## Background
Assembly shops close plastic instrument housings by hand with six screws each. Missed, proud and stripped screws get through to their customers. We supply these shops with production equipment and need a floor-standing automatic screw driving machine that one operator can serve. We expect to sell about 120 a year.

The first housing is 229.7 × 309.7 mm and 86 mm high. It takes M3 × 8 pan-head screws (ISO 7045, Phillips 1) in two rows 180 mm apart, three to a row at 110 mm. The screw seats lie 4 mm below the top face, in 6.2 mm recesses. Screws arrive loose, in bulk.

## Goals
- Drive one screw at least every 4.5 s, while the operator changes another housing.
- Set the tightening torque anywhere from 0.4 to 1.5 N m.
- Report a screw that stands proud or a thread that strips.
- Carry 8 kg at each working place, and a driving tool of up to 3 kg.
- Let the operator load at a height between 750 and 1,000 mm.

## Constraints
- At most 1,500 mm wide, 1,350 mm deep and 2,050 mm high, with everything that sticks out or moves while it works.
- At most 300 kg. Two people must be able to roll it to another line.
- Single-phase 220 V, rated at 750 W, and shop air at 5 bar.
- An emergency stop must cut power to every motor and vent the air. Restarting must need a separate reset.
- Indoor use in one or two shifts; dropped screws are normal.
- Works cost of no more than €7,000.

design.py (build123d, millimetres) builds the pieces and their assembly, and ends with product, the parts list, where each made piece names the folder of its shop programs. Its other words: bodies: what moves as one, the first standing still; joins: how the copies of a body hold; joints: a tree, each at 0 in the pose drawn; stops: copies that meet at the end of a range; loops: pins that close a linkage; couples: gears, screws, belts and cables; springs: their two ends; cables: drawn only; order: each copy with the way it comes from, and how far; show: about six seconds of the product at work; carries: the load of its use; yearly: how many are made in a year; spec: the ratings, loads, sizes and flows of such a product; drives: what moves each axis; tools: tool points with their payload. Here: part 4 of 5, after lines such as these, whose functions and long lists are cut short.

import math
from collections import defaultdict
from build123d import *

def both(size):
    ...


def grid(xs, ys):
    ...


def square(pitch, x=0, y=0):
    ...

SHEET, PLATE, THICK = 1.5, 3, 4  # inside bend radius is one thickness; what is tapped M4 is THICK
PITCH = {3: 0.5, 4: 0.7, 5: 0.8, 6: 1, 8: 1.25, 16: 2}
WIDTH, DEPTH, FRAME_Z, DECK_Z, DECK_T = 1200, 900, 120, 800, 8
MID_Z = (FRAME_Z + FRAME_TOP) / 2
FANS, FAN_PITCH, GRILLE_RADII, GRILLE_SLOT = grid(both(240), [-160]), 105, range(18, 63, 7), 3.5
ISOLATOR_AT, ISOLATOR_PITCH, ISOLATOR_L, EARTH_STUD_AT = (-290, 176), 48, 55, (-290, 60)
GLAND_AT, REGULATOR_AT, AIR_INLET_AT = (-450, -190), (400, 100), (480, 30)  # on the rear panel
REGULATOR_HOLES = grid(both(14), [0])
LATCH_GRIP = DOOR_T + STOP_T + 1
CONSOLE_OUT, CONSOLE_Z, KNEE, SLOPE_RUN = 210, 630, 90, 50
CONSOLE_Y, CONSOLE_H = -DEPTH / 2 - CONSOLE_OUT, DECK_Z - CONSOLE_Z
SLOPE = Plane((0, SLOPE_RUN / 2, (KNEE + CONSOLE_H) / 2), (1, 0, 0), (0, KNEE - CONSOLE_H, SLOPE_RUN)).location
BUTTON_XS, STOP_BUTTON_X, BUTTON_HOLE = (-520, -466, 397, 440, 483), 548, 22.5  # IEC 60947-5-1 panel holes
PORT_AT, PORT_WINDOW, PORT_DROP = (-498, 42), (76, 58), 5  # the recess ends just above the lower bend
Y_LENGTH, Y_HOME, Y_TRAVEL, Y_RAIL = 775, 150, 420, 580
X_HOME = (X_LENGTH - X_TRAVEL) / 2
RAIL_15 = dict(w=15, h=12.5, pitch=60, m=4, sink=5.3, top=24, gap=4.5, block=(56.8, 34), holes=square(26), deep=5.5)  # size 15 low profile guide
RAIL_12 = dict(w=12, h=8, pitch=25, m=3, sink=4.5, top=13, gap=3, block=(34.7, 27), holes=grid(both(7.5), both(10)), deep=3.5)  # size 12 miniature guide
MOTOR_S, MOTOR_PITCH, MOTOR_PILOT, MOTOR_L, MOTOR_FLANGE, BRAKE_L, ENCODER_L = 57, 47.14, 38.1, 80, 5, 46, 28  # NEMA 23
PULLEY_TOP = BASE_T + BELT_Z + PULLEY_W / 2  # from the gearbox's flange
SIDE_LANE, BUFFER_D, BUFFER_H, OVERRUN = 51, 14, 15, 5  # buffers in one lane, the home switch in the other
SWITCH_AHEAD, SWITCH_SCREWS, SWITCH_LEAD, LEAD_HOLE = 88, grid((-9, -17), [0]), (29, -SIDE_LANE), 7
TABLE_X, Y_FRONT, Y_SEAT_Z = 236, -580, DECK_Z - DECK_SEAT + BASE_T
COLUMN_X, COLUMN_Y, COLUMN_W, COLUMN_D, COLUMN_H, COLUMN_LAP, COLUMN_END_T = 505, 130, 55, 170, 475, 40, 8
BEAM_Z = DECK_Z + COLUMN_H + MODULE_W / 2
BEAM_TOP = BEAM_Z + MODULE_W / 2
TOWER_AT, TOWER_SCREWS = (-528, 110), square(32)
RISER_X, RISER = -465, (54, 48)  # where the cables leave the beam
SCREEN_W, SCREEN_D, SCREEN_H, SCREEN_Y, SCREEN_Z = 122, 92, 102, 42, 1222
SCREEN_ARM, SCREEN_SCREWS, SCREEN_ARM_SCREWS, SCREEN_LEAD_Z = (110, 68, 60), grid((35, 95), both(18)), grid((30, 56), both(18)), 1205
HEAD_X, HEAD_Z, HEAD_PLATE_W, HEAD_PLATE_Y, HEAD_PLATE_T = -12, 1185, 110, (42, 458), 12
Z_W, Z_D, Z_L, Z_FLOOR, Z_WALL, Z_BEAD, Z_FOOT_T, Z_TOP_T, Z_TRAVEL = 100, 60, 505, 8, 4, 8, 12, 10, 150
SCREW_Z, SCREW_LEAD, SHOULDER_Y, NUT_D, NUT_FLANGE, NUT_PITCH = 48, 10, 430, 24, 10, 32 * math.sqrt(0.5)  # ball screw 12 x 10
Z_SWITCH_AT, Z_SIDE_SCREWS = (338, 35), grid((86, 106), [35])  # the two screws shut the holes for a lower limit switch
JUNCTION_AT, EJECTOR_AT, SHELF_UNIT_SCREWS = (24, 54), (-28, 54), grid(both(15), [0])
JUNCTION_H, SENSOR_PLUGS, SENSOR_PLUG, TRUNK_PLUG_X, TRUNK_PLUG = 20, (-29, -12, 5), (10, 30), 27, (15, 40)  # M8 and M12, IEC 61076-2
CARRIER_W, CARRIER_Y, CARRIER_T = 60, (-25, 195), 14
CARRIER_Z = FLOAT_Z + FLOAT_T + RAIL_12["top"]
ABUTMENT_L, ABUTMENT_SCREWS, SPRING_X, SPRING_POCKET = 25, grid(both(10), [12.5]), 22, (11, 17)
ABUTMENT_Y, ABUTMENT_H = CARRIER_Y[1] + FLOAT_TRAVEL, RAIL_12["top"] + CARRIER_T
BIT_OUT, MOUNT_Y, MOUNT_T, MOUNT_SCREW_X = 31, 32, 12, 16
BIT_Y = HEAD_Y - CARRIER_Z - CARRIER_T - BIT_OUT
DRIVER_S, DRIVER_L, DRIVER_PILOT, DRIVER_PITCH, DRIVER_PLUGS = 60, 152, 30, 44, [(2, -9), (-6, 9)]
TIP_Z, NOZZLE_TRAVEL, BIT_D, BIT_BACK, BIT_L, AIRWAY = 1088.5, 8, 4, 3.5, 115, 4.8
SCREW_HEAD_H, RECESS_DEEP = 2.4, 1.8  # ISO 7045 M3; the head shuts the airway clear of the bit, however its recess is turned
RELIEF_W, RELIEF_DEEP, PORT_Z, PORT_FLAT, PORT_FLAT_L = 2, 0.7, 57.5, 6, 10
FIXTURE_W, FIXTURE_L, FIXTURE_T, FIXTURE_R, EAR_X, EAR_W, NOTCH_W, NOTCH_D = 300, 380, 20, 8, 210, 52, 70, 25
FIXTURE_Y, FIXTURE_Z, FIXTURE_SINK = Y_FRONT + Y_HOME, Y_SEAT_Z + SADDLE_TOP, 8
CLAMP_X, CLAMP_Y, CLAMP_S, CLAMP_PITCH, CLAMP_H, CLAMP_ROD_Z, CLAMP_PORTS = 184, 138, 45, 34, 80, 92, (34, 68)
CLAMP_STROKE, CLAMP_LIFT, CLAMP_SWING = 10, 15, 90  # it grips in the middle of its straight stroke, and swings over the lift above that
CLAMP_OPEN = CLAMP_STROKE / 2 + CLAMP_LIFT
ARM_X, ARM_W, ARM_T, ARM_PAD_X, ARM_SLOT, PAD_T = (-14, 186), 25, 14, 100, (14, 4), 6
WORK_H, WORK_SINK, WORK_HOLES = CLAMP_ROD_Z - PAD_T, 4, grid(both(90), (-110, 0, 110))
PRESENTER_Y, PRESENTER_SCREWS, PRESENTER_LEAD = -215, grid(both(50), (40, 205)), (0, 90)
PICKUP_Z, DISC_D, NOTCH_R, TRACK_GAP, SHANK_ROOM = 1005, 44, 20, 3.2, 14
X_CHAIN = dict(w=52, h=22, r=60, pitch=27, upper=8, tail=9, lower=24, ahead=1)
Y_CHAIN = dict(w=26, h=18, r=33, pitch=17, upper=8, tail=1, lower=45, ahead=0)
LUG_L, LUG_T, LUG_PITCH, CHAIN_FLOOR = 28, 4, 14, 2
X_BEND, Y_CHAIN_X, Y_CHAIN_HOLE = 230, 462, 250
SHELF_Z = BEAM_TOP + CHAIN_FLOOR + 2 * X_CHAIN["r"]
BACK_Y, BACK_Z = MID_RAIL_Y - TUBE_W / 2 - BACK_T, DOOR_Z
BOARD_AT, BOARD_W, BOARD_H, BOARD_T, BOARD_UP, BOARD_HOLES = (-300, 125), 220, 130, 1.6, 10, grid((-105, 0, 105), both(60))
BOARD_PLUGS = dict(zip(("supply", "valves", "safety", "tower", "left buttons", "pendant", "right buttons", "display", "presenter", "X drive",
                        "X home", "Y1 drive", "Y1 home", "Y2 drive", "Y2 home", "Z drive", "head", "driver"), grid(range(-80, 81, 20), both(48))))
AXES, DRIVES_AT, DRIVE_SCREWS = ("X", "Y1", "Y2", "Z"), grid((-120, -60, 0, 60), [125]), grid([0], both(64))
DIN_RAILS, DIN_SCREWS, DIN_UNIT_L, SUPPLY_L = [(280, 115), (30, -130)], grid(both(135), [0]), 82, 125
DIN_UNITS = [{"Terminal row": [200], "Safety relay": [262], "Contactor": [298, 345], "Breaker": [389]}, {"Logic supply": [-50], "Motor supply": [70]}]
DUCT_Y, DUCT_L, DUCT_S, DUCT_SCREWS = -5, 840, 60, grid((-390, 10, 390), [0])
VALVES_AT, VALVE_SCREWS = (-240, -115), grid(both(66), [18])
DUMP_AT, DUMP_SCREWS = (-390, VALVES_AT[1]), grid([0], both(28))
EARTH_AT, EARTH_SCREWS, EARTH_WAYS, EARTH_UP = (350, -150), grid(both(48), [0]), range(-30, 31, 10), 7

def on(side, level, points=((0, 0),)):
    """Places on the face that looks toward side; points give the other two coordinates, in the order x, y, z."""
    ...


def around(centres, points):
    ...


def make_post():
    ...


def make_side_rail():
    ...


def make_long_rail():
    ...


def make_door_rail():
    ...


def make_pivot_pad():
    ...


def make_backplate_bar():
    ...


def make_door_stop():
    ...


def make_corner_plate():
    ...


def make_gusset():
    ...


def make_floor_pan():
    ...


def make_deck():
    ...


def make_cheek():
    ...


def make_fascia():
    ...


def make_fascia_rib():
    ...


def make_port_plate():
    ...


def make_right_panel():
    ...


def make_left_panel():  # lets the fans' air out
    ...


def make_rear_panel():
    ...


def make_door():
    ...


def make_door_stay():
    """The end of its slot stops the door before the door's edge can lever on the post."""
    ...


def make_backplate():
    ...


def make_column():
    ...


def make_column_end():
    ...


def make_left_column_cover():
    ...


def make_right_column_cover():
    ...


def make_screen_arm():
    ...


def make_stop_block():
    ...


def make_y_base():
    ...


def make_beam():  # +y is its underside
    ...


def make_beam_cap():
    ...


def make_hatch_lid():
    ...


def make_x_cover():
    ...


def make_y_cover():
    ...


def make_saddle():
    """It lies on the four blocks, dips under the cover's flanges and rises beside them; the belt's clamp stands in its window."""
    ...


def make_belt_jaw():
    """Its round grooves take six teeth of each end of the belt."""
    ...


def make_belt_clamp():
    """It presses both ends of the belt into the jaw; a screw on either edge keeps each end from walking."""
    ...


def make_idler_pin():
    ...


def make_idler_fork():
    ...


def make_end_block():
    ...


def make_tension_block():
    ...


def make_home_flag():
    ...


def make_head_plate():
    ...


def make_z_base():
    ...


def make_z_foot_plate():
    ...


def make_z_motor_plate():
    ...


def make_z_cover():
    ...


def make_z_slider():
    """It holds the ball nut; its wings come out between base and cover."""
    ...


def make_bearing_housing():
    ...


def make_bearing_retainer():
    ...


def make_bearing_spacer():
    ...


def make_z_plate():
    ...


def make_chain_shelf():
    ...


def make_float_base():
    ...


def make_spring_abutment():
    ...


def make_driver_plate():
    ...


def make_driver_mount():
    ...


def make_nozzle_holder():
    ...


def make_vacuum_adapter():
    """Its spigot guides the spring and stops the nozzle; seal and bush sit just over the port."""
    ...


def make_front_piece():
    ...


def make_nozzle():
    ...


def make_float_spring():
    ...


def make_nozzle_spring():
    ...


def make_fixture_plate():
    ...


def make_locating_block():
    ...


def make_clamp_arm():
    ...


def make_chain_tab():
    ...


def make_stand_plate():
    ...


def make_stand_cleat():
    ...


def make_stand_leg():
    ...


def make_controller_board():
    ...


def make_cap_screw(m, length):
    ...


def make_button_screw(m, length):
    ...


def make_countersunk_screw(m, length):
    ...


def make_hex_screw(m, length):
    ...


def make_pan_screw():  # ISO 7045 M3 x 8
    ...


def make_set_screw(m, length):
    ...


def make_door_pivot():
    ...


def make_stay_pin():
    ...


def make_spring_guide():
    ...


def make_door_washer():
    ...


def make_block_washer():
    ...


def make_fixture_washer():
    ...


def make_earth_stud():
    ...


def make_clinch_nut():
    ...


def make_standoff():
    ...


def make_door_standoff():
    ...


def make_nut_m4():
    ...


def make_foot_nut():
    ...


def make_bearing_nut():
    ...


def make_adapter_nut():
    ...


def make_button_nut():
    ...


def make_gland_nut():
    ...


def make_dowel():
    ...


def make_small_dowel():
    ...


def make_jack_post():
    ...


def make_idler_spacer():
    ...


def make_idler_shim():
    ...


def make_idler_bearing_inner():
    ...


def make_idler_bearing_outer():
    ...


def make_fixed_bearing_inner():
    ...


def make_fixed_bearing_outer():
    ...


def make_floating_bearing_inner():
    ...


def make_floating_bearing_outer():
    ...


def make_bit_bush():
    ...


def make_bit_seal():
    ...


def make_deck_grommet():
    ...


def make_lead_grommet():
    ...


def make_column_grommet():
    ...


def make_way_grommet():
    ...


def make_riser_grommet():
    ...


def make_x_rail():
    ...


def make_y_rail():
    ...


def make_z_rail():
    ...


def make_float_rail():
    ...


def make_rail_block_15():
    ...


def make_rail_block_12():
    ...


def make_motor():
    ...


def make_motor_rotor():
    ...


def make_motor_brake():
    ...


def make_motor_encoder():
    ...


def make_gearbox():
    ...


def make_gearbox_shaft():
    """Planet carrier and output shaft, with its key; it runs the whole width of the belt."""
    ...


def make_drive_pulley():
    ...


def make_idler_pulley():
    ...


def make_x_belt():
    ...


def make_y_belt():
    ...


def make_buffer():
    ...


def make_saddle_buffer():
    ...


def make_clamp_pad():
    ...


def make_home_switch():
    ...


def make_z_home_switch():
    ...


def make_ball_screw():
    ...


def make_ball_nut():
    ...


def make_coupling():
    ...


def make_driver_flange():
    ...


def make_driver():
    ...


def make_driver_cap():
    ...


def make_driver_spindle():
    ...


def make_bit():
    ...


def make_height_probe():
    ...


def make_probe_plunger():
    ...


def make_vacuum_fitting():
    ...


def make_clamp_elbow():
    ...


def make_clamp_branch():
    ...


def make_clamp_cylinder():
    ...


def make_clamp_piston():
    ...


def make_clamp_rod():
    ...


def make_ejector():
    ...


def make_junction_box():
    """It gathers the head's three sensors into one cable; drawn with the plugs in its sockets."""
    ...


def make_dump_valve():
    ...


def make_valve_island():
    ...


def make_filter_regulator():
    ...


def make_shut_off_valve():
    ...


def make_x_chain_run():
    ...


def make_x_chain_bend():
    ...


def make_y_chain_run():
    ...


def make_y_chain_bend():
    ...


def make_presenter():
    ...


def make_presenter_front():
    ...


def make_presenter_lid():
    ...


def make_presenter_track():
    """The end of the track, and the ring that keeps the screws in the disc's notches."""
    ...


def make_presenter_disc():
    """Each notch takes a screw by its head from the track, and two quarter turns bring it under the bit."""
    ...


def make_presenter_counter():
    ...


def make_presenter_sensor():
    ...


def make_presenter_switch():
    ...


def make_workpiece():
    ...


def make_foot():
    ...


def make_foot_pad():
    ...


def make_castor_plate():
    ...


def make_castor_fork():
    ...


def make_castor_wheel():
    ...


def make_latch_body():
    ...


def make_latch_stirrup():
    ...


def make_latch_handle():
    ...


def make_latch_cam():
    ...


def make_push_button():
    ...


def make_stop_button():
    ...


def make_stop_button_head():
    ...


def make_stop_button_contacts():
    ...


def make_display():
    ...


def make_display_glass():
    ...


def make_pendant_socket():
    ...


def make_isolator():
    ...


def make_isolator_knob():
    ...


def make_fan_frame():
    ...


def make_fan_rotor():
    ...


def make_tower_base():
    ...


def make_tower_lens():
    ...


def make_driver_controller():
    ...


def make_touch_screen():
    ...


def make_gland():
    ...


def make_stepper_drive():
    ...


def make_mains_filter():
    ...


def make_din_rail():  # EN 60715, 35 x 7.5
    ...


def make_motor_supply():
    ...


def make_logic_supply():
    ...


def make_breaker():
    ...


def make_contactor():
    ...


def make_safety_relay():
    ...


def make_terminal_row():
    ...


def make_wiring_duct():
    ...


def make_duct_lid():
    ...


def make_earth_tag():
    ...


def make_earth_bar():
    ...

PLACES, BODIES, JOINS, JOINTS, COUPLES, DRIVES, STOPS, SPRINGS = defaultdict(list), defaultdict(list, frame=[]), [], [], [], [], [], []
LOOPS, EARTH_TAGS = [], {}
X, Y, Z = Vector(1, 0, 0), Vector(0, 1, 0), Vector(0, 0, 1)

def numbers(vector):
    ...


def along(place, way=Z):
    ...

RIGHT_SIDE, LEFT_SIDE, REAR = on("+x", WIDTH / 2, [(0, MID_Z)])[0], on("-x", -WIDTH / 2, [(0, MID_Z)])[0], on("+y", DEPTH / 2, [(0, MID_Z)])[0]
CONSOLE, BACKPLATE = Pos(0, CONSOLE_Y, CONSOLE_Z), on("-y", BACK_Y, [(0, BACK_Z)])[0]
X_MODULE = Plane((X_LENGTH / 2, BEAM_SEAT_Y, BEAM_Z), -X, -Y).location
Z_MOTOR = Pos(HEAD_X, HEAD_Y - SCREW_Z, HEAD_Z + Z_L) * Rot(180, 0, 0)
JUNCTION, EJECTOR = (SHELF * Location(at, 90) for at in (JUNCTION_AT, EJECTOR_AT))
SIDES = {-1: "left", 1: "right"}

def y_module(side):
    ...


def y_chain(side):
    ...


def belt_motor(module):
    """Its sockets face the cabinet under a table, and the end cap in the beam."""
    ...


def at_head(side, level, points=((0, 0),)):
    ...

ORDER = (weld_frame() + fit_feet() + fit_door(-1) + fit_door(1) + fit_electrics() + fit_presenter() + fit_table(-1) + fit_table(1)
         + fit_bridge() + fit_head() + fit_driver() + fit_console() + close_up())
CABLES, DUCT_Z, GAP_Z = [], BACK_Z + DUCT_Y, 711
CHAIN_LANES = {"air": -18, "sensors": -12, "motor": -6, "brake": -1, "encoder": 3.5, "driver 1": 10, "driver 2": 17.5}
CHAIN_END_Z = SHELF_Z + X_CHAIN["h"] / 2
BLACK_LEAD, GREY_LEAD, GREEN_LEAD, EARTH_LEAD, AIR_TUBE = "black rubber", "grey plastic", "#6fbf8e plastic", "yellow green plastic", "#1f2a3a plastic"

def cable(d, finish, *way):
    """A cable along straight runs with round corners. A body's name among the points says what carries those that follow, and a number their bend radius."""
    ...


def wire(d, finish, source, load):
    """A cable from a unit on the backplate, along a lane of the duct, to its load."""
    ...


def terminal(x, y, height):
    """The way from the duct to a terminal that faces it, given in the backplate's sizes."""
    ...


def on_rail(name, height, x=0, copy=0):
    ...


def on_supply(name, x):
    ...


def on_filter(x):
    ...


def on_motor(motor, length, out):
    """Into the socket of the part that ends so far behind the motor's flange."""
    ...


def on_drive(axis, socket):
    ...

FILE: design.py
def on_board(plug):
    x, y = around([BOARD_AT], [BOARD_PLUGS[plug]])[0]
    return [(x, BACK_Y - height, BACK_Z + z) for height, z in ((40, DUCT_Y + 55), (54 if y > BOARD_AT[1] else 40, y), (BOARD_UP + BOARD_T, y))]


def to_console(lane_x, *way):
    x, _, z = way[0]
    return [(lane_x, BACK_Y - 34, z), (lane_x, BACK_Y - 100, z), (x, -390, z), *way]


def to_slope(lane_x, x, depth):
    return to_console(lane_x, *[tuple((CONSOLE * SLOPE * Pos(x, 0, -z)).position) for z in (92, depth)])

def round_chain(chain, place, lane):
    """From the lying run of a drag chain round its bend."""
    r, low = chain["r"], CHAIN_FLOOR + chain["h"] / 2
    corners = [(-chain["tail"] * chain["pitch"], low)]
    corners += [(r * math.sin(a) / math.cos(math.pi / 12), low + r - r * math.cos(a) / math.cos(math.pi / 12)) for a in map(math.radians, range(15, 180, 30))]
    return [(place * Pos(x, lane, z)).position for x, z in corners]


def through_chain(lane, x):
    """From the beam's hollow through the X chain and over its tie comb, as far as x."""
    y = COLUMN_Y + CHAIN_LANES[lane]
    return [(RISER_X - 13, y, BEAM_Z), (RISER_X - 13, y, CHAIN_END_Z - 2 * X_CHAIN["r"]), "head",
            *round_chain(X_CHAIN, Pos(X_BEND, COLUMN_Y, BEAM_TOP), CHAIN_LANES[lane]), (x, y, CHAIN_END_Z)]


def to_head(lane, x, rise=0):
    y = COLUMN_Y + CHAIN_LANES[lane]
    return [(-540, y, z) for z in (DUCT_Z, BEAM_Z)] + through_chain(lane, x) + [(x, y, SHELF_Z + rise)] * bool(rise)


def on_junction(x, plug, rise):
    return [(JUNCTION * Pos(x, 0, z)).position for z in (rise, JUNCTION_H + plug[1])]


def to_home_switch(module, home, below):
    x, y = SWITCH_LEAD
    return [tuple((module * Pos(u, y, z)).position) for u, z in ((x, -below), (x, 9.5), (home - SWITCH_AHEAD - 3.5, 9.5))]


def to_tag(name):
    return [(EARTH_TAGS[name] * Pos(0, y, 3)).position for y in (40, 20)]


def wire_supplies():
    gland, (x, y, z) = (REAR * Pos(*GLAND_AT)).position, (RIGHT_SIDE * Pos(*ISOLATOR_AT, -ISOLATOR_L)).position
    breaker = (BACKPLATE * Pos(DIN_UNITS[0]["Breaker"][0], DIN_RAILS[0][1] + DIN_UNIT_L / 2, 28)).position
    cable(8, BLACK_LEAD, gland + Y * 24, gland - Y * 70, (x - 35, 300, gland.Z), (x - 35, y - 8, gland.Z), (x - 35, y - 8, z), (x, y - 8, z))
    cable(7, BLACK_LEAD, (x, y + 8, z), (x - 30, y + 8, z), (x - 30, breaker.Y, z), breaker + (60, 0, 33), breaker + Z * 33, breaker)
    earth = (BACKPLATE * Pos(*EARTH_AT) * Pos(EARTH_WAYS[-1], 0, EARTH_UP)).position
    cable(3, EARTH_LEAD, (x, y, z - 12), (x - 22, y, z - 12), (x - 22, y, 330), (x - 22, BACK_Y - 23, 330), (earth.X, BACK_Y - 23, 330), earth + Z * 30, earth)
    cable(3, EARTH_LEAD, (x, y, z - 16), (x - 14, y, z - 16), (x - 14, y, to_tag("right")[0].Z), *to_tag("right"))
    wire(5, BLACK_LEAD, on_rail("Breaker", 28, -9), on_filter(20))
    wire(6, BLACK_LEAD, on_filter(-20), on_supply("Logic supply", 10))
    wire(6, BLACK_LEAD, on_filter(0), on_rail("Contactor", 20, 15, copy=1))
    wire(6, BLACK_LEAD, on_rail("Contactor", 20, -5, copy=1), on_rail("Contactor", 20, -18))
    wire(6, BLACK_LEAD, on_rail("Contactor", 20, 2), on_supply("Motor supply", 30))
    wire(6, BLACK_LEAD, on_supply("Motor supply", -30), on_rail("Terminal row", 16, 40))
    wire(5, BLACK_LEAD, on_supply("Logic supply", -10), on_rail("Terminal row", 16, -40))
    wire(4, BLACK_LEAD, on_rail("Terminal row", 28, -40), on_board("supply"))
    wire(4, BLACK_LEAD, on_rail("Terminal row", 40, -40), on_rail("Safety relay", 14, -2))
    for (y, z), height in zip(FANS, (16, 28)):
        wire(3, BLACK_LEAD, on_rail("Safety relay", height, 2), [(552, y, DUCT_Z), (580, y, DUCT_Z), (580, y, MID_Z + z + 60)])


def wire_controls():
    wire(5, GREY_LEAD, on_rail("Safety relay", 21, -2), to_slope(505, STOP_BUTTON_X, 47))
    wire(3, GREY_LEAD, on_rail("Safety relay", 27, -2), to_slope(511, BUTTON_XS[2] + 5, 34))  # reset
    for k, x in enumerate((2, -5)):  # coil and mirror contact
        wire(4, GREY_LEAD, on_rail("Safety relay", 33 + 6 * k, -2), on_rail("Contactor", 45, x, k))
    wire(3, GREY_LEAD, on_rail("Safety relay", 45, -2), terminal(DUMP_AT[0] + 8, DUMP_AT[1] + 15, 54))
    wire(3, GREY_LEAD, on_rail("Safety relay", 55, -2), on_board("safety"))  # signal contact, and the presenter's 24 V
    for x, lane_x in zip(BUTTON_XS, (-502, -490, 486, 491, 496)):
        wire(3, GREY_LEAD, on_board("left buttons" if x < 0 else "right buttons"), to_slope(lane_x, x, 34))
    wire(4, GREY_LEAD, on_board("display"), to_slope(-460, 0, 24))
    port_x, port_z = PORT_AT[0], CONSOLE_Z + PORT_AT[1]
    wire(5, GREY_LEAD, on_board("pendant"), to_console(-496, (port_x, -540, GAP_Z), (port_x, -600, port_z), (port_x, CONSOLE_Y + SHEET + 10, port_z)))
    wire(4, GREY_LEAD, on_board("tower"), [(*TOWER_AT, DUCT_Z), (*TOWER_AT, BEAM_TOP + 20)])
    wire(4, GREY_LEAD, on_board("valves"), terminal(VALVES_AT[0] + 20, VALVES_AT[1] + 30, 14))
    wire(4, BLACK_LEAD, on_board("presenter"), [(-510, PRESENTER_LEAD[1], DUCT_Z), (*PRESENTER_LEAD, DUCT_Z), (*PRESENTER_LEAD, 960), (0, PRESENTER_Y + 255, 960)])


def wire_axes():
    leads = ((6, BLACK_LEAD, "motor", MOTOR_L), (5, GREY_LEAD, "encoder", MOTOR_L + ENCODER_L))
    for axis, (x, height) in zip(AXES, grid((0, 20), (16, 28))):
        wire(5, BLACK_LEAD, on_rail("Terminal row", height, x), on_drive(axis, "supply"))
        wire(4, GREY_LEAD, on_board(f"{axis} drive"), on_drive(axis, "control"))
    for side, axis in zip(SIDES, ("Y1", "Y2")):
        for (d, finish, socket, length), lane_x, out, z in zip(leads, (467, 474), (30, 44), (GAP_Z + 10, GAP_Z - 6)):
            corner, end = on_motor(belt_motor(y_module(side)), length, out)
            wire(d, finish, on_drive(axis, socket), to_console(side * lane_x, (corner.X, corner.Y, z), corner, end))
        wire(2.5, GREY_LEAD, on_board(f"{axis} home"), to_console(side * 480, *to_home_switch(y_module(side), Y_HOME, Y_SEAT_Z - GAP_Z)))
    for (d, finish, socket, length), y in zip(leads, (145, 155)):
        wire(d, finish, on_drive("X", socket), [(540, y, DUCT_Z), (540, y, BEAM_Z - 48), *on_motor(belt_motor(X_MODULE), length, 25)])
    wire(2.5, GREY_LEAD, on_board("X home"), [(542, 104, DUCT_Z), (542, 104, BEAM_Z + SIDE_LANE), *to_home_switch(X_MODULE, X_HOME, 30)])
    for d, socket, length, x, out in ((6, "motor", MOTOR_L, -44, 34), (3, "brake", MOTOR_L + BRAKE_L, -51, 41), (5, "encoder", MOTOR_L + BRAKE_L + ENCODER_L, -58, 48)):
        behind = [(HEAD_X - 51 - x, 12, z) for z in (SHELF_Z + 105, HEAD_Z + Z_L)]
        wire(d, BLACK_LEAD, on_drive("Z", socket), to_head(socket, x, 105) + behind + on_motor(Z_MOTOR, length, out))
    wire(5, GREY_LEAD, on_board("head"), to_head("sensors", -36, 85) + on_junction(TRUNK_PLUG_X, TRUNK_PLUG, 85))
    wire(3, BLACK_LEAD, on_rail("Safety relay", 50, -2), on_drive("Z", "brake supply"))


def wire_head():
    def to_controller(x, y, z):
        return [(600 + 3 * y + 1.5 * z, COLUMN_Y + y, SCREEN_LEAD_Z + z), *[(x, SCREEN_Y + out, SCREEN_Z - 41) for out in (25, 0)]]

    for d, source, x, y in ((6, on_rail("Terminal row", 28, 40), 585, -3.5), (5, on_board("driver"), 605, 3.5)):
        wire(d, BLACK_LEAD, source, [(534, COLUMN_Y + y, z) for z in (DUCT_Z, SCREEN_LEAD_Z - 3.5)] + to_controller(x, y, -3.5))
    plugs = HEAD_Z + MOUNT_Y + MOUNT_T + DRIVER_L - 5
    for k, ((x, y), lane) in enumerate(zip(around([(HEAD_X, BIT_Y)], DRIVER_PLUGS), both(3.7))):
        over_motor = [(u, COLUMN_Y + lane, z) for u, z in ((541, SCREEN_LEAD_Z + 3.5), (541, 1384), (450, 1384), (380, BEAM_Z))]
        cable(7, GREEN_LEAD, *to_controller(595 + 20 * k, lane, 3.5)[::-1], *over_motor, *through_chain(f"driver {k + 1}", -90 - 8 * k),
              (-150 - 8 * k, -20, 1530 - 12 * k), 70, (-310 + 14 * k, -70, 1385 + 10 * k), (-215 + 10 * k, -150, 1530 - 8 * k), "driver", (x, y, 1566 - 14 * k), (x, y, plugs))

    home, height, vacuum = (on_junction(x, SENSOR_PLUG, 70)[::-1] for x in SENSOR_PLUGS)
    switch = at_head("+x", Z_W / 2 + 15, [Z_SWITCH_AT])[0].position
    cable(3, BLACK_LEAD, "head", *home, home[-1] + X * 24, (switch.X + 12, 20, switch.Z), switch + X * 12, switch)
    cable(3, BLACK_LEAD, "head", *vacuum, *[(EJECTOR * Pos(11, 0, z)).position for z in (70, 48)])
    probe = at_head("+y", ABUTMENT_Y + ABUTMENT_L + 106, [(0, CARRIER_Z + CARRIER_T / 2)])[0].position
    cable(3, BLACK_LEAD, "head", *height, 35, height[-1] - X * 100, (-170, -60, 1500), "slide", (-120, probe.Y, probe.Z + 40), probe + Z * 40, probe)


def wire_earths():
    """From the earth bar, mostly along the floor, to each loose panel but the right one, each door and the frame."""
    def to_door(side):
        door = f"{SIDES[side]} door"
        tag = to_tag(door)
        return [(side * 545, -380, floor), (side * 545, -380, 600), (side * 515, -380, 600), (side * 505, -395, 500), door, (side * 480, tag[0].Y, tag[0].Z), *tag]

    floor = FRAME_Z + 2 * SHEET + 0.5
    left, frame, fascia, rear = map(to_tag, ("left", "frame", "fascia", "rear"))
    ways = ([(-545, BACK_Y - 33, floor), (-545, BACK_Y - 33, left[0].Z), *left], to_door(-1),
            [(frame[0].X, -395, floor), (frame[0].X, -395, frame[0].Z), *frame],
            [(fascia[0].X, -380, floor), (fascia[0].X, -380, GAP_Z + 12), (fascia[0].X, fascia[0].Y, GAP_Z + 12), *fascia], to_door(1),
            [(rear[0].X, BACK_Y - 28, floor), (rear[0].X, BACK_Y - 28, 215), (rear[0].X, rear[0].Y, 215), *rear])
    for x, way in zip(EARTH_WAYS, ways):
        bar = (BACKPLATE * Pos(*EARTH_AT) * Pos(x, 0, EARTH_UP)).position
        cable(3, EARTH_LEAD, bar, (bar.X, bar.Y, floor), (bar.X, BACK_Y - 33, floor), *way)


def lay_air():
    def valve(k, height):
        return terminal(VALVES_AT[0] + 40 * k, VALVES_AT[1] + 40, height)

    outlet, gland = (REAR * Pos(*REGULATOR_AT, 28)).position - X * 37, (REAR * Pos(*AIR_INLET_AT)).position
    dump, island = ((BACKPLATE * Pos(*at, 16)).position for at in (DUMP_AT, VALVES_AT))
    round_flange = [(gland.X, dump.Y - 25, dump.Z), dump - X * 40, dump - X * 30]  # a bow that stands clear of the backplate's edge
    cable(8, AIR_TUBE, outlet, *[(gland.X, y, z) for y, z in ((outlet.Y, outlet.Z), (535, outlet.Z), (535, gland.Z), (300, gland.Z), (300, dump.Z))], *round_flange)
    cable(8, AIR_TUBE, dump + X * 30, island - X * 70)
    for side in SIDES:
        table, chain, ports = f"{SIDES[side]} table", y_chain(side), TABLE_X + CLAMP_X + CLAMP_S / 2
        front, rear = (FIXTURE_Y + y for y in both(CLAMP_Y - 17))
        low = DECK_Z + CHAIN_FLOOR + Y_CHAIN["h"] / 2
        for lane, height, port in zip(both(5), (18, 40), CLAMP_PORTS):
            x, z = side * Y_CHAIN_X + lane, FIXTURE_Z + FIXTURE_T + port
            wire(4, AIR_TUBE, valve(side, height), [(x, Y_CHAIN_HOLE, DUCT_Z), (x, Y_CHAIN_HOLE, low), table, *round_chain(Y_CHAIN, chain, lane),
                                                    (x, FIXTURE_Y + 30, low + 2 * Y_CHAIN["r"]), (side * (ports + 21), rear - 35, z), (side * (ports + 21), rear, z)])
            cable(4, AIR_TUBE, table, (side * (ports + 10), rear, z), (side * (ports + 10), front, z))
    (suction, feed), port = ((EJECTOR * Pos(x, 0, 14)).position for x in both(30)), TIP_Z + PORT_Z
    wire(6, AIR_TUBE, valve(0, 18), [*to_head("air", feed.X), feed])
    cable(4, "white plastic", "head", suction, suction - Y * 16, 60, suction - (80, 16, 0), 150, (-142, -100, suction.Z), (-215, -140, 1320),
          "driver", (-150, -165, 1165), (-65, BIT_Y, port), (HEAD_X - PORT_FLAT - 17, BIT_Y, port))


wire_supplies()
wire_controls()
wire_axes()
wire_head()
lay_air()
wire_earths()


def copies(piece, shape):
    return [place * shape for place in PLACES[piece]]


if __name__ == "__main__":
    assembly = Compound(children=[
        *copies("Post", make_post()),  # Post
        *copies("Side rail", make_side_rail()),  # Side rail
        *copies("Door rail", make_door_rail()),  # Door rail
        *copies("Pivot pad", make_pivot_pad()),  # Pivot pad
        *copies("Long rail", make_long_rail()),  # Long rail
        *copies("Backplate bar", make_backplate_bar()),  # Backplate bar
        *copies("Door stop", make_door_stop()),  # Door stop
        *copies("Corner plate", make_corner_plate()),  # Corner plate
        *copies("Floor pan", make_floor_pan()),  # Floor pan
        *copies("Gusset", make_gusset()),  # Gusset
        *copies("Deck", make_deck()),  # Deck
        *copies("Cheek", make_cheek()),  # Cheek
        *copies("Foot", make_foot()),  # Foot
        *copies("Foot pad", make_foot_pad()),  # Foot pad
        *copies("Foot nut", make_foot_nut()),  # Foot nut
        *copies("Castor plate", make_castor_plate()),  # Castor plate
        *copies("Castor fork", make_castor_fork()),  # Castor fork
        *copies("Castor wheel", make_castor_wheel()),  # Castor wheel
        *copies("Backplate", make_backplate()),  # Backplate
        *copies("Clinch nut", make_clinch_nut()),  # Clinch nut
        *copies("Standoff", make_standoff()),  # Standoff
        *copies("Stepper drive", make_stepper_drive()),  # Stepper drive
        *copies("DIN rail", make_din_rail()),  # DIN rail
        *copies("Wiring duct", make_wiring_duct()),  # Wiring duct
        *copies("Mains filter", make_mains_filter()),  # Mains filter
        *copies("Valve island", make_valve_island()),  # Valve island
        *copies("Dump valve", make_dump_valve()),  # Dump valve
        *copies("Earth bar", make_earth_bar()),  # Earth bar
        *copies("Motor supply", make_motor_supply()),  # Motor supply
        *copies("Logic supply", make_logic_supply()),  # Logic supply
        *copies("Terminal row", make_terminal_row()),  # Terminal row
        *copies("Safety relay", make_safety_relay()),  # Safety relay
        *copies("Contactor", make_contactor()),  # Contactor
        *copies("Breaker", make_breaker()),  # Breaker
        *copies("Controller board", make_controller_board()),  # Controller board
        *copies("Duct lid", make_duct_lid()),  # Duct lid
        *copies("Earth tag", make_earth_tag()),  # Earth tag
        *copies("Door", make_door()),  # Door
        *copies("Door standoff", make_door_standoff()),  # Door standoff
        *copies("Door washer", make_door_washer()),  # Door washer
        *copies("Door pivot", make_door_pivot()),  # Door pivot
        *copies("Door stay", make_door_stay()),  # Door stay
        *copies("Block washer", make_block_washer()),  # Block washer
        *copies("Stay pin", make_stay_pin()),  # Stay pin
        *copies("Latch body", make_latch_body()),  # Latch body
        *copies("Latch handle", make_latch_handle()),  # Latch handle
        *copies("Latch stirrup", make_latch_stirrup()),  # Latch stirrup
        *copies("Latch cam", make_latch_cam()),  # Latch cam
        *copies("Stand leg", make_stand_leg()),  # Stand leg
        *copies("Stand plate", make_stand_plate()),  # Stand plate
        *copies("Stand cleat", make_stand_cleat()),  # Stand cleat
        *copies("Presenter", make_presenter()),  # Presenter
        *copies("Presenter front", make_presenter_front()),  # Presenter front
        *copies("Presenter lid", make_presenter_lid()),  # Presenter lid
        *copies("Presenter disc", make_presenter_disc()),  # Presenter disc
        *copies("Presenter track", make_presenter_track()),  # Presenter track
        *copies("Presenter counter", make_presenter_counter()),  # Presenter counter
        *copies("Presenter sensor", make_presenter_sensor()),  # Presenter sensor
        *copies("Presenter switch", make_presenter_switch()),  # Presenter switch
        *copies("Deck grommet", make_deck_grommet()),  # Deck grommet
        *copies("Y base", make_y_base()),  # Y base
        *copies("Y rail", make_y_rail()),  # Y rail
        *copies("Rail block 15", make_rail_block_15()),  # Rail block 15
        *copies("Motor", make_motor()),  # Motor
        *copies("Motor rotor", make_motor_rotor()),  # Motor rotor
        *copies("Motor encoder", make_motor_encoder()),  # Motor encoder
        *copies("Gearbox", make_gearbox()),  # Gearbox
        *copies("Gearbox shaft", make_gearbox_shaft()),  # Gearbox shaft
        *copies("Drive pulley", make_drive_pulley()),  # Drive pulley
        *copies("Idler pulley", make_idler_pulley()),  # Idler pulley
        *copies("Idler pin", make_idler_pin()),  # Idler pin
        *copies("Idler bearing outer", make_idler_bearing_outer()),  # Idler bearing outer
        *copies("Idler bearing inner", make_idler_bearing_inner()),  # Idler bearing inner
        *copies("Idler fork", make_idler_fork()),  # Idler fork
        *copies("Idler shim", make_idler_shim()),  # Idler shim
        *copies("Idler spacer", make_idler_spacer()),  # Idler spacer
        *copies("End block", make_end_block()),  # End block
        *copies("Tension block", make_tension_block()),  # Tension block
        *copies("Y belt", make_y_belt()),  # Y belt
        *copies("Saddle", make_saddle()),  # Saddle
        *copies("Belt jaw", make_belt_jaw()),  # Belt jaw
        *copies("Belt clamp", make_belt_clamp()),  # Belt clamp
        *copies("Home flag", make_home_flag()),  # Home flag
        *copies("Dowel", make_dowel()),  # Dowel
        *copies("Small dowel", make_small_dowel()),  # Small dowel
        *copies("Stop block", make_stop_block()),  # Stop block
        *copies("Saddle buffer", make_saddle_buffer()),  # Saddle buffer
        *copies("Buffer", make_buffer()),  # Buffer
        *copies("Home switch", make_home_switch()),  # Home switch
        *copies("Lead grommet", make_lead_grommet()),  # Lead grommet
        *copies("Y cover", make_y_cover()),  # Y cover
        *copies("Fixture plate", make_fixture_plate()),  # Fixture plate
        *copies("Locating block", make_locating_block()),  # Locating block
        *copies("Clamp cylinder", make_clamp_cylinder()),  # Clamp cylinder
        *copies("Clamp piston", make_clamp_piston()),  # Clamp piston
        *copies("Clamp rod", make_clamp_rod()),  # Clamp rod
        *copies("Clamp branch", make_clamp_branch()),  # Clamp branch
        *copies("Clamp arm", make_clamp_arm()),  # Clamp arm
        *copies("Clamp pad", make_clamp_pad()),  # Clamp pad
        *copies("Clamp elbow", make_clamp_elbow()),  # Clamp elbow
        *copies("Chain tab", make_chain_tab()),  # Chain tab
        *copies("Fixture washer", make_fixture_washer()),  # Fixture washer
        *copies("Y chain run", make_y_chain_run()),  # Y chain run
        *copies("Y chain bend", make_y_chain_bend()),  # Y chain bend
        *copies("Workpiece", make_workpiece()),  # Workpiece
        *copies("Column", make_column()),  # Column
        *copies("Column end", make_column_end()),  # Column end
        *copies("Beam", make_beam()),  # Beam
        *copies("X rail", make_x_rail()),  # X rail
        *copies("X belt", make_x_belt()),  # X belt
        *copies("X cover", make_x_cover()),  # X cover
        *copies("Beam cap", make_beam_cap()),  # Beam cap
        *copies("Hatch lid", make_hatch_lid()),  # Hatch lid
        *copies("Tower base", make_tower_base()),  # Tower base
        *copies("Tower lens", make_tower_lens()),  # Tower lens
        *copies("Way grommet", make_way_grommet()),  # Way grommet
        *copies("Riser grommet", make_riser_grommet()),  # Riser grommet
        *copies("Head plate", make_head_plate()),  # Head plate
        *copies("Z base", make_z_base()),  # Z base
        *copies("Z rail", make_z_rail()),  # Z rail
        *copies("Rail block 12", make_rail_block_12()),  # Rail block 12
        *copies("Z slider", make_z_slider()),  # Z slider
        *copies("Ball nut", make_ball_nut()),  # Ball nut
        *copies("Ball screw", make_ball_screw()),  # Ball screw
        *copies("Bearing housing", make_bearing_housing()),  # Bearing housing
        *copies("Fixed bearing outer", make_fixed_bearing_outer()),  # Fixed bearing outer
        *copies("Fixed bearing inner", make_fixed_bearing_inner()),  # Fixed bearing inner
        *copies("Bearing retainer", make_bearing_retainer()),  # Bearing retainer
        *copies("Bearing spacer", make_bearing_spacer()),  # Bearing spacer
        *copies("Bearing nut", make_bearing_nut()),  # Bearing nut
        *copies("Floating bearing inner", make_floating_bearing_inner()),  # Floating bearing inner
        *copies("Floating bearing outer", make_floating_bearing_outer()),  # Floating bearing outer
        *copies("Z foot plate", make_z_foot_plate()),  # Z foot plate
        *copies("Coupling", make_coupling()),  # Coupling
        *copies("Z motor plate", make_z_motor_plate()),  # Z motor plate
        *copies("Z motor", make_motor()),  # Z motor
        *copies("Z motor rotor", make_motor_rotor()),  # Z motor rotor
        *copies("Z motor brake", make_motor_brake()),  # Z motor brake
        *copies("Z motor encoder", make_motor_encoder()),  # Z motor encoder
        *copies("Z home switch", make_z_home_switch()),  # Z home switch
        *copies("Z cover", make_z_cover()),  # Z cover
        *copies("Z plate", make_z_plate()),  # Z plate
        *copies("Chain shelf", make_chain_shelf()),  # Chain shelf
        *copies("Junction box", make_junction_box()),  # Junction box
        *copies("Ejector", make_ejector()),  # Ejector
        *copies("X chain run", make_x_chain_run()),  # X chain run
        *copies("X chain bend", make_x_chain_bend()),  # X chain bend
        *copies("Float base", make_float_base()),  # Float base
        *copies("Float rail", make_float_rail()),  # Float rail
        *copies("Driver plate", make_driver_plate()),  # Driver plate
        *copies("Driver mount", make_driver_mount()),  # Driver mount
        *copies("Nozzle holder", make_nozzle_holder()),  # Nozzle holder
        *copies("Float spring", make_float_spring()),  # Float spring
        *copies("Spring abutment", make_spring_abutment()),  # Spring abutment
        *copies("Spring guide", make_spring_guide()),  # Spring guide
        *copies("Height probe", make_height_probe()),  # Height probe
        *copies("Probe plunger", make_probe_plunger()),  # Probe plunger
        *copies("Driver", make_driver()),  # Driver
        *copies("Driver flange", make_driver_flange()),  # Driver flange
        *copies("Driver cap", make_driver_cap()),  # Driver cap
        *copies("Driver spindle", make_driver_spindle()),  # Driver spindle
        *copies("Bit", make_bit()),  # Bit
        *copies("Vacuum adapter", make_vacuum_adapter()),  # Vacuum adapter
        *copies("Bit seal", make_bit_seal()),  # Bit seal
        *copies("Bit bush", make_bit_bush()),  # Bit bush
        *copies("Adapter nut", make_adapter_nut()),  # Adapter nut
        *copies("Nozzle spring", make_nozzle_spring()),  # Nozzle spring
        *copies("Nozzle", make_nozzle()),  # Nozzle
        *copies("Front piece", make_front_piece()),  # Front piece
        *copies("Vacuum fitting", make_vacuum_fitting()),  # Vacuum fitting
        *copies("Fascia", make_fascia()),  # Fascia
        *copies("Fascia rib", make_fascia_rib()),  # Fascia rib
        *copies("Port plate", make_port_plate()),  # Port plate
        *copies("Pendant socket", make_pendant_socket()),  # Pendant socket
        *copies("Jack post", make_jack_post()),  # Jack post
        *copies("Push button", make_push_button()),  # Push button
        *copies("Stop button", make_stop_button()),  # Stop button
        *copies("Stop button head", make_stop_button_head()),  # Stop button head
        *copies("Button nut", make_button_nut()),  # Button nut
        *copies("Stop button contacts", make_stop_button_contacts()),  # Stop button contacts
        *copies("Display", make_display()),  # Display
        *copies("Display glass", make_display_glass()),  # Display glass
        *copies("Earth stud", make_earth_stud()),  # Earth stud
        *copies("Nut M4", make_nut_m4()),  # Nut M4
        *copies("Right column cover", make_right_column_cover()),  # Right column cover
        *copies("Screen arm", make_screen_arm()),  # Screen arm
        *copies("Driver controller", make_driver_controller()),  # Driver controller
        *copies("Touch screen", make_touch_screen()),  # Touch screen
        *copies("Column grommet", make_column_grommet()),  # Column grommet
        *copies("Left column cover", make_left_column_cover()),  # Left column cover
        *copies("Right panel", make_right_panel()),  # Right panel
        *copies("Isolator", make_isolator()),  # Isolator
        *copies("Isolator knob", make_isolator_knob()),  # Isolator knob
        *copies("Fan frame", make_fan_frame()),  # Fan frame
        *copies("Fan rotor", make_fan_rotor()),  # Fan rotor
        *copies("Rear panel", make_rear_panel()),  # Rear panel
        *copies("Gland", make_gland()),  # Gland
        *copies("Gland nut", make_gland_nut()),  # Gland nut
        *copies("Filter regulator", make_filter_regulator()),  # Filter regulator
        *copies("Shut-off valve", make_shut_off_valve()),  # Shut-off valve
        *copies("Left panel", make_left_panel()),  # Left panel
        *copies("Button screw M3x6", make_button_screw(3, 6)),  # Button screw M3x6
        *copies("Button screw M3x6, thread lock", make_button_screw(3, 6)),  # Button screw M3x6, thread lock
        *copies("Button screw M4x6", make_button_screw(4, 6)),  # Button screw M4x6
        *copies("Button screw M4x8", make_button_screw(4, 8)),  # Button screw M4x8
        *copies("Button screw M4x8, thread lock", make_button_screw(4, 8)),  # Button screw M4x8, thread lock
        *copies("Button screw M4x12", make_button_screw(4, 12)),  # Button screw M4x12
        *copies("Button screw M6x10, thread lock", make_button_screw(6, 10)),  # Button screw M6x10, thread lock
        *copies("Button screw M6x14, thread lock", make_button_screw(6, 14)),  # Button screw M6x14, thread lock
        *copies("Cap screw M3x10, thread lock", make_cap_screw(3, 10)),  # Cap screw M3x10, thread lock
        *copies("Cap screw M3x25, thread lock", make_cap_screw(3, 25)),  # Cap screw M3x25, thread lock
        *copies("Cap screw M4x12, thread lock", make_cap_screw(4, 12)),  # Cap screw M4x12, thread lock
        *copies("Cap screw M4x14, thread lock", make_cap_screw(4, 14)),  # Cap screw M4x14, thread lock
        *copies("Cap screw M4x16, thread lock", make_cap_screw(4, 16)),  # Cap screw M4x16, thread lock
        *copies("Cap screw M4x20, thread lock", make_cap_screw(4, 20)),  # Cap screw M4x20, thread lock
        *copies("Cap screw M5x12, thread lock", make_cap_screw(5, 12)),  # Cap screw M5x12, thread lock
        *copies("Cap screw M5x16, thread lock", make_cap_screw(5, 16)),  # Cap screw M5x16, thread lock
        *copies("Cap screw M5x25, thread lock", make_cap_screw(5, 25)),  # Cap screw M5x25, thread lock
        *copies("Cap screw M5x30, thread lock", make_cap_screw(5, 30)),  # Cap screw M5x30, thread lock
        *copies("Cap screw M5x35, thread lock", make_cap_screw(5, 35)),  # Cap screw M5x35, thread lock
        *copies("Cap screw M6x16, thread lock", make_cap_screw(6, 16)),  # Cap screw M6x16, thread lock
        *copies("Cap screw M6x25, thread lock", make_cap_screw(6, 25)),  # Cap screw M6x25, thread lock
        *copies("Countersunk screw M3x12, thread lock", make_countersunk_screw(3, 12)),  # Countersunk screw M3x12, thread lock
        *copies("Countersunk screw M4x14, thread lock", make_countersunk_screw(4, 14)),  # Countersunk screw M4x14, thread lock
        *copies("Countersunk screw M4x20, thread lock", make_countersunk_screw(4, 20)),  # Countersunk screw M4x20, thread lock
        *copies("Countersunk screw M8x25, thread lock", make_countersunk_screw(8, 25)),  # Countersunk screw M8x25, thread lock
        *copies("Hex screw M4x10", make_hex_screw(4, 10)),  # Hex screw M4x10
        *copies("Hex screw M8x12, thread lock", make_hex_screw(8, 12)),  # Hex screw M8x12, thread lock
        *copies("Hex screw M8x16, thread lock", make_hex_screw(8, 16)),  # Hex screw M8x16, thread lock
        *copies("Hex screw M8x20, thread lock", make_hex_screw(8, 20)),  # Hex screw M8x20, thread lock
        *copies("Set screw M4x4, thread lock", make_set_screw(4, 4)),  # Set screw M4x4, thread lock
        *copies("Pan screw M3x8", make_pan_screw()),  # Pan screw M3x8
    ])


def made(material, finish, *pieces):
    return {piece: {"folder": piece.lower().replace(" ", "_"), "material": material, "finish": finish} for piece in pieces}


def bought(name, *parts):
    """The parts of one bought item: piece, material, finish, grams and its threads."""
    return {piece: {"bought": name, "material": material, "finish": finish, "grams": grams, **({"threads": sum(threads, [])} if threads else {})}
            for piece, material, finish, grams, *threads in parts}


def female(places, d, depth, pitch=None, male=False):
    return [{"male": male, "d": d, "pitch": pitch or PITCH[d], "from": numbers(p.position), "to": numbers(p.position - along(p) * depth)} for p in places]


def male(d, top, length, pitch=None):
    return female(on("+z", top), d, length, pitch, True)


def over_hole(side, x, y):
    return {"X": side * TABLE_X + x - HEAD_X, f"Y{(3 + side) // 2}": BIT_Y - FIXTURE_Y - y}


def drive_screw(k, x, y):
    """Fetch an M3 x 8 screw from the presenter and run it into the left workpiece."""
    down, seated, pressed = FIXTURE_Z + FIXTURE_T + WORK_H - TIP_Z + 0.1, BIT_BACK + WORK_SINK - SCREW_HEAD_H + RECESS_DEEP, 3
    return [{"move": {"X": -HEAD_X}, "seconds": 0.4}, {"move": {"Z": PICKUP_Z + 0.5 - TIP_Z}, "seconds": 0.35}, {"move": {"Z": 0}, "seconds": 0.35},
            {"move": {**over_hole(-1, x, y), "disc": 90 * k}, "seconds": 0.7}, {"move": {"Z": down}, "seconds": 0.5},
            {"move": {"Z": down - seated - pressed, "nozzle": seated, "float": pressed, "spindle": 5760 * k}, "seconds": 0.5},
            {"move": {"Z": 0, "nozzle": 0, "float": 0}, "seconds": 0.5}]


def work_clamps(side, opening):
    """A table's clamps lift straight off the work and then swing; they shut the other way round."""
    def move(lift, swing, seconds):
        clamps = [f"{SIDES[side]} {end} clamp" for end in ("front", "rear")]
        return {"move": {**{f"{clamp} stroke": lift for clamp in clamps}, **dict.fromkeys(clamps, -side * swing)}, "seconds": seconds}

    if opening:
        return [move(CLAMP_STROKE / 2, 0, 0.2), move(CLAMP_OPEN, CLAMP_SWING, 0.5)]
    return [move(CLAMP_STROKE / 2, 0, 0.5), move(0, 0, 0.2)]


POWDER, ANODISED, BLACK, ZINC = "#deded6 paint", "aluminium", "black plastic", "zinc steel"
STEPPER = "closed-loop stepper motor NEMA 23, 57 x 80, 2 N m, 48 V 4 A, with encoder of 10000 counts"
STANDARDS = {"Cap": "ISO4762", "Button": "ISO7380", "Countersunk": "ISO10642", "Set": "ISO4026", "Hex": "ISO4017", "Pan": "ISO7045"}

PIECES = {
    **made("mild steel S235", POWDER, "Post", "Side rail", "Long rail", "Door rail", "Backplate bar", "Door stop", "Corner plate", "Gusset", "Deck", "Cheek", "Fascia rib",
           "Pivot pad", "Column", "Column end", "Screen arm", "Beam cap"),
    **made("steel DC01", POWDER, "Floor pan", "Fascia", "Port plate", "Right panel", "Left panel", "Rear panel", "Door", "Left column cover", "Right column cover",
           "Hatch lid", "X cover", "Y cover", "Z cover"),
    **made("galvanised steel DX51D", ZINC, "Backplate"),
    **made("steel DC01", ZINC, "Home flag"),

    **made("mild steel S235", ZINC, "Bearing retainer", "Chain shelf", "Chain tab", "Stand leg", "Door stay", "Belt clamp"),
    **made("aluminium 6063-T6", POWDER, "Beam"),
    **made("aluminium 6063-T6", ANODISED, "Y base", "Z base"),
    **made("aluminium 6061-T6", ANODISED, "Saddle", "Belt jaw", "Idler fork", "End block", "Tension block", "Stop block", "Head plate", "Z foot plate", "Z motor plate", "Z slider",
           "Bearing housing", "Z plate", "Float base", "Spring abutment", "Driver plate", "Driver mount", "Nozzle holder", "Clamp arm", "Stand plate", "Stand cleat"),
    **made("stainless steel 303", "stainless steel", "Bearing spacer", "Vacuum adapter", "Idler pin"),
    **made("stainless steel 420", "stainless steel", "Nozzle"),
    **made("brass C360", "nickel", "Front piece"),
    **made("spring steel", "spring steel", "Float spring", "Nozzle spring"),
    **made("phenolic laminate", "#c8441c plastic", "Fixture plate"),
    **made("acetal (POM)", "#f1e8c6 plastic", "Locating block"),
    **made("FR4", "green plastic", "Controller board"),
    **{piece: {"bought": f"{STANDARDS[piece.split()[0]]} {piece.split()[2].rstrip(',')}"} for piece in PLACES if " screw M" in piece},
    **{piece: {"bought": name} for piece, name in {
        "Earth stud": "STUD M4x10", "Nut M4": "ISO4032 M4", "Foot nut": "ISO4032 M16", "Bearing nut": "ISO4035 M10x1", "Dowel": "ISO2338 6x16", "Small dowel": "ISO2338 4x12", "Bit seal": "ORING 4x1.5",
        "Idler bearing inner": "BEARING 688", "Idler bearing outer": "BEARING 688", "Clinch nut": "CLINCH M4", "Standoff": "STANDOFF M3x12", "Door standoff": "STANDOFF M4x8"}.items()},
    **bought("angular contact ball bearing 7000, 10 x 26 x 8", ("Fixed bearing inner", "bearing steel", "steel", 6), ("Fixed bearing outer", "bearing steel", "steel", 13)),
    **bought("shoulder screw 6 x 5, M5, with locking patch", ("Stay pin", "steel", "black steel", 5, male(5, 0, 9.5))),
    **bought("shoulder screw 6 x 10, M5, with locking patch", ("Door pivot", "steel", "black steel", 6, male(5, 0, 9.5))),
    **bought("shoulder screw 6 x 40, M5, ISO 7379, with locking patch", ("Spring guide", "steel", "black steel", 13, male(5, 0, 9.5))),
    **bought("nylon spacer washer 6.2 x 12 x 3", ("Door washer", "PA6", "white plastic", 0.3)),
    **bought("sealed deep groove ball bearing 608, 8 x 22 x 7", ("Floating bearing inner", "bearing steel", "steel", 5), ("Floating bearing outer", "bearing steel", "steel", 7)),
    **bought("wide washer 5.3 x 15 x 1.2", ("Block washer", "steel", ZINC, 1.5)),
    **bought("wide washer 6.4 x 18 x 1.6", ("Fixture washer", "steel", ZINC, 2.8)),
    **bought("shim ring 8 x 10.5 x 0.9", ("Idler shim", "steel", "steel", 0.3)),
    **bought("bearing spacer sleeve 8 x 10.5 x 10", ("Idler spacer", "steel", "steel", 2.8)),
    **bought("D-sub jack post 4-40 UNC, M3 stud", ("Jack post", "brass", "nickel", 1, male(3, 0, 5))),
    **bought("hex lock nut M12x1, 15 across flats, 2.5 high", ("Adapter nut", "brass", "nickel", 2, female(on("-z", 0), 12, 2.5, 1))),
    **bought("panel nut M22x1", ("Button nut", "brass", "nickel", 5, female(on("-z", 0), 22, 3, 1))),
    **bought("gland lock nut M20x1.5", ("Gland nut", "PA6", BLACK, 1, female(on("-z", 0), 20, 4, 1.5))),
    **bought("cable gland M20x1.5 with strain relief", ("Gland", "PA6", BLACK, 9, male(20, 0, 9, 1.5))),
    **bought("sintered bronze bush 4 x 7 x 8", ("Bit bush", "sintered bronze", "bronze", 1.5)),
    **bought("rubber sleeve grommet for a 7 mm hole", ("Lead grommet", "rubber", "black rubber", 0.5)),
    **bought("rubber grommet for a 25 mm hole, 8 mm panel", ("Deck grommet", "rubber", "black rubber", 3)),
    **bought("rubber grommet for a 25 mm hole, 1.5 mm panel", ("Column grommet", "rubber", "black rubber", 2)),
    **bought("rubber sleeve grommet for a 32 x 70 opening", ("Way grommet", "rubber", "black rubber", 8)),
    **bought("rubber sleeve grommet for a 54 x 48 opening", ("Riser grommet", "rubber", "black rubber", 4)),
    **bought("profile rail and carriage 15, low, 7.8 kN, rail cut to length", ("X rail", "bearing steel", "ground steel", 1150), ("Y rail", "bearing steel", "ground steel", 725),
             ("Rail block 15", "bearing steel", "ground steel", 150, female(on("+z", RAIL_15["top"], RAIL_15["holes"]), 4, RAIL_15["deep"]))),
    **bought("profile rail and carriage miniature 12, standard, 2.84 kN, rail cut to length", ("Z rail", "bearing steel", "ground steel", 180), ("Float rail", "bearing steel", "ground steel", 115),
             ("Rail block 12", "bearing steel", "ground steel", 34, female(on("+z", RAIL_12["top"], RAIL_12["holes"]), 3, RAIL_12["deep"]))),
    **bought(f"planetary gearbox {STEPPER}, 3:1, 5 arcmin, keyed 12 mm shaft for 400 N radial",
             ("Motor", "steel", "#77726f paint", 720), ("Motor rotor", "steel", "steel", 380), ("Motor encoder", "PA6", BLACK, 80),
             ("Gearbox", "steel", "black steel", 480, female(on("+z", 0, square(MOTOR_PITCH)), 4, 10)),
             ("Gearbox shaft", "steel", "steel", 170, female(on("+z", PULLEY_TOP - 0.5), 4, 10))),
    **bought(STEPPER + " and spring brake 1 N m 24 V", ("Z motor", "steel", "#77726f paint", 720), ("Z motor rotor", "steel", "steel", 380),
             ("Z motor brake", "steel", "#20262b paint", 420), ("Z motor encoder", "PA6", BLACK, 80)),
    **bought("flanged motor pulley HTD 5M, 16 teeth, for a 15 mm belt and a keyed 12 mm shaft", ("Drive pulley", "aluminium 6061", ANODISED, 20)),
    **bought("toothed idler pulley HTD 5M, 16 teeth, 15 mm belt, bearing seats 16", ("Idler pulley", "aluminium 6061", ANODISED, 13)),
    **bought("timing belt HTD 5M, 15 wide, steel cords, open, 2050 long", ("X belt", "rubber", "black rubber", 125)),
    **bought("timing belt HTD 5M, 15 wide, steel cords, open, 1370 long", ("Y belt", "rubber", "black rubber", 83)),
    **bought("urethane buffer 14 x 15, 80 Shore A, M4 stud", ("Buffer", "TPU", "#c98a2b plastic", 4, male(4, 0, 6))),
    **bought("urethane buffer 16 x 30, 90 Shore A, bonded steel end plates, M4 stud", ("Saddle buffer", "TPU", "#c98a2b plastic", 12, male(4, 0, 6))),
    **bought("urethane clamp pad 22 x 6, M4 stud", ("Clamp pad", "TPU", "#e8e2c8 plastic", 4, male(4, 0, 6))),
    **bought("slotted photoelectric home switch, 5 mm slot, 24 V", ("Home switch", "PBT", BLACK, 4)),
    **bought("inductive home switch M8x1, 2 mm on any metal, 24 V", ("Z home switch", "brass", BLACK, 10, male(8, 0, 8, 1))),
    **bought("ball screw and nut 12 x 10, thread 418 long, 3.9 kN", ("Ball screw", "bearing steel", "bright steel", 380, male(12, 0, SHOULDER_Y - Z_FOOT_T, SCREW_LEAD), male(10, 36, 16, 1)),
             ("Ball nut", "bearing steel", "grey steel", 137, female(on("+z", NUT_FLANGE), 12, 40, SCREW_LEAD))),
    **bought("disc coupling 25 x 30, clamp hubs with their screws, bores 8 and 8, 2 N m", ("Coupling", "aluminium", ANODISED, 30)),
    **bought("servo screwdriver 60 mm, 48 V 200 W, 0.3 to 1.8 N m, with encoder and plugs", ("Driver", "aluminium", "#2fb4ec paint", 750), ("Driver cap", "PA6", BLACK, 70),
             ("Driver spindle", "steel", "steel", 380, female(on("-y", -7, [(0, -32)]), 4, 5)), ("Driver flange", "aluminium", "#2b3a48 paint", 90, female(on("-z", 0, square(DRIVER_PITCH)), 4, 10))),
    **bought("screwdriver bit PH1, 4 mm shank with flat, 115 long, hardened", ("Bit", "tool steel", "steel", 11)),
    **bought("linear displacement sensor, 20 mm stroke, 24 V, M8x1", ("Height probe", "stainless steel", "stainless steel", 70, male(8, 0, 14, 1)), ("Probe plunger", "stainless steel", "stainless steel", 6, male(3, 0, 5))),
    **bought("push-in fitting M5, 4 mm tube, compact", ("Vacuum fitting", "brass", "nickel", 4, male(5, 0, 3.2))),
    **bought("push-in throttle elbow M5, 4 mm tube", ("Clamp elbow", "PBT", BLACK, 7, male(5, 0, 4))),
    **bought("push-in throttle elbow M5, two 4 mm tubes", ("Clamp branch", "PBT", BLACK, 10, male(5, 0, 4))),
    **bought("swing clamp air cylinder, bore 32, 10 mm clamping stroke, 90 degrees over 15 mm, for an arm moment of 27 N m", ("Clamp piston", "aluminium", ANODISED, 15),
             ("Clamp rod", "stainless steel", "stainless steel", 110, female(on("+z", CLAMP_ROD_Z + ARM_SLOT[1]), 8, 18)),
             ("Clamp cylinder", "aluminium", ANODISED, 330, female(on("-z", 0, square(CLAMP_PITCH)), 5, 12), female(on("+x", CLAMP_S / 2, grid([0], CLAMP_PORTS)), 5, 5))),
    **bought("vacuum ejector with filter and vacuum switch 24 V", ("Ejector", "PBT", BLACK, 70, female(on("-z", 0, SHELF_UNIT_SCREWS), 4, 10))),
    **bought("sensor junction box, three M8 sockets and an M12 trunk socket, with plugs", ("Junction box", "PA6", BLACK, 60, female(on("-z", 0, SHELF_UNIT_SCREWS), 4, 10))),
    **bought("manifold with pressure switch, two regulators of 3 bar at most and three pneumatic solenoid valves 5/2, 24 V 3 W", ("Valve island", "aluminium", ANODISED, 720)),
    **bought("soft-start and dump solenoid valve 3/2, G1/4, 24 V 3 W, vents without power", ("Dump valve", "aluminium", ANODISED, 260)),
    **bought("air filter regulator G1/4 with gauge and lockable venting shut-off valve", ("Shut-off valve", "aluminium", "#c4101c paint", 150),
             ("Filter regulator", "aluminium", "grey paint", 320, female(on("-z", 0, REGULATOR_HOLES), 4, 8))),
    **bought("cable drag chain 18 x 42, R60, with end lugs and tie combs", ("X chain run", "PA6", "#232325 plastic", 260), ("X chain bend", "PA6", "#232325 plastic", 170)),
    **bought("cable drag chain 14 x 16, R33, with end lugs and tie combs", ("Y chain run", "PA6", BLACK, 140), ("Y chain bend", "PA6", BLACK, 50)),
    **bought("rotary disc screw presenter M1 to M5, 24 V 15 W, with ready sensor", ("Presenter", "steel", "#2c2c2e paint", 2400, female(on("-z", 0, PRESENTER_SCREWS), 4, 10)),
             ("Presenter front", "steel", "white paint", 300), ("Presenter lid", "acrylic", "#8d8f8c plastic", 60), ("Presenter disc", "stainless steel", "stainless steel", 50),
             ("Presenter track", "stainless steel", "stainless steel", 20),
             ("Presenter counter", "PC", "#9a9cc0 plastic", 10), ("Presenter sensor", "PBT", "#4a4a46 plastic", 15), ("Presenter switch", "ABS", "#9c9ca6 plastic", 10)),
    **bought("the customer's housing, to be screwed together", ("Workpiece", "ABS", "#1c1d21 plastic", 1800)),
    **bought("levelling foot M16 x 110, steel base 82, rubber pad, 800 kg", ("Foot", "steel", "#6d6f70 paint", 480, male(16, 150, 104)), ("Foot pad", "rubber", "#8a3018 plastic", 45)),
    **bought("swivel castor, top plate 77 x 67, 75 x 32 nylon, 120 kg", ("Castor plate", "steel", "black steel", 150), ("Castor fork", "steel", "black steel", 170), ("Castor wheel", "PA6", BLACK, 110)),
    **bought("flush push-button cabinet latch 96 x 32, with key lock", ("Latch body", "zinc", "chrome", 110, female(on("-z", -16, [(0, -10)]), 4, 9)),
             ("Latch handle", "zinc", "chrome", 45, female(on("-z", -LATCH_GRIP - 3), 4, 10))),
    **bought("fixing stirrup for a flush latch", ("Latch stirrup", "steel", ZINC, 25)),
    **bought("latch cam 46, 7 mm square", ("Latch cam", "steel", ZINC, 20)),
    **bought("stainless momentary push button for a 22 mm hole, 2 NO, 24 V", ("Push button", "stainless steel 304", "stainless steel", 34, male(22, 0, 16, 1))),
    **bought("emergency stop button 22 mm, 40 mm head, twist release, 2 NC, legend 60", ("Stop button", "PA6", "#f5a21b plastic", 18, male(22, 0, 20, 1)),
             ("Stop button head", "PA6", "#e02412 plastic", 14), ("Stop button contacts", "PA6", "grey plastic", 28)),
    **bought("snap-in serial display 138 x 56, 24 V 2 W", ("Display", "ABS", BLACK, 110), ("Display glass", "glass", "#b9bcc2 plastic", 12)),
    **bought("D-sub 15 panel socket for the teach pendant", ("Pendant socket", "steel", "nickel", 9)),
    **bought("main isolator switch 230 V 25 A, 2-pole, earth terminal, plate 76 x 76", ("Isolator", "PA6", "#ecd9a0 plastic", 170, female(on("-z", 0, square(ISOLATOR_PITCH)), 4, 8)), ("Isolator knob", "PA6", "#c4101c plastic", 18)),
    **bought("axial fan 120 x 120 x 38, 24 V 7 W, with M4 inserts", ("Fan frame", "PBT", BLACK, 180, female(on("-z", 0, square(FAN_PITCH)), 4, 9)), ("Fan rotor", "PBT", "dark grey plastic", 124)),
    **bought("folding three-colour signal tower light 24 V 3 W", ("Tower base", "ABS", "#d6d0c8 plastic", 160), ("Tower lens", "PC", "#d9d5dc plastic", 70)),
    **bought("screwdriver torque controller with touch screen, 48 V 200 W", ("Touch screen", "glass", "#23263a plastic", 60),
             ("Driver controller", "aluminium", "white paint", 750, female(on("-z", 0, around([(-SCREEN_W / 2 - PLATE, 0)], SCREEN_SCREWS)), 4, 8))),
    **bought("DIN rail switching power supply, 220 V to 48 V 10 A, 480 W, covered terminals", ("Motor supply", "aluminium", ANODISED, 1600)),
    **bought("DIN rail switching power supply, 220 V to 24 V 6.5 A, 150 W, covered terminals", ("Logic supply", "aluminium", ANODISED, 600)),
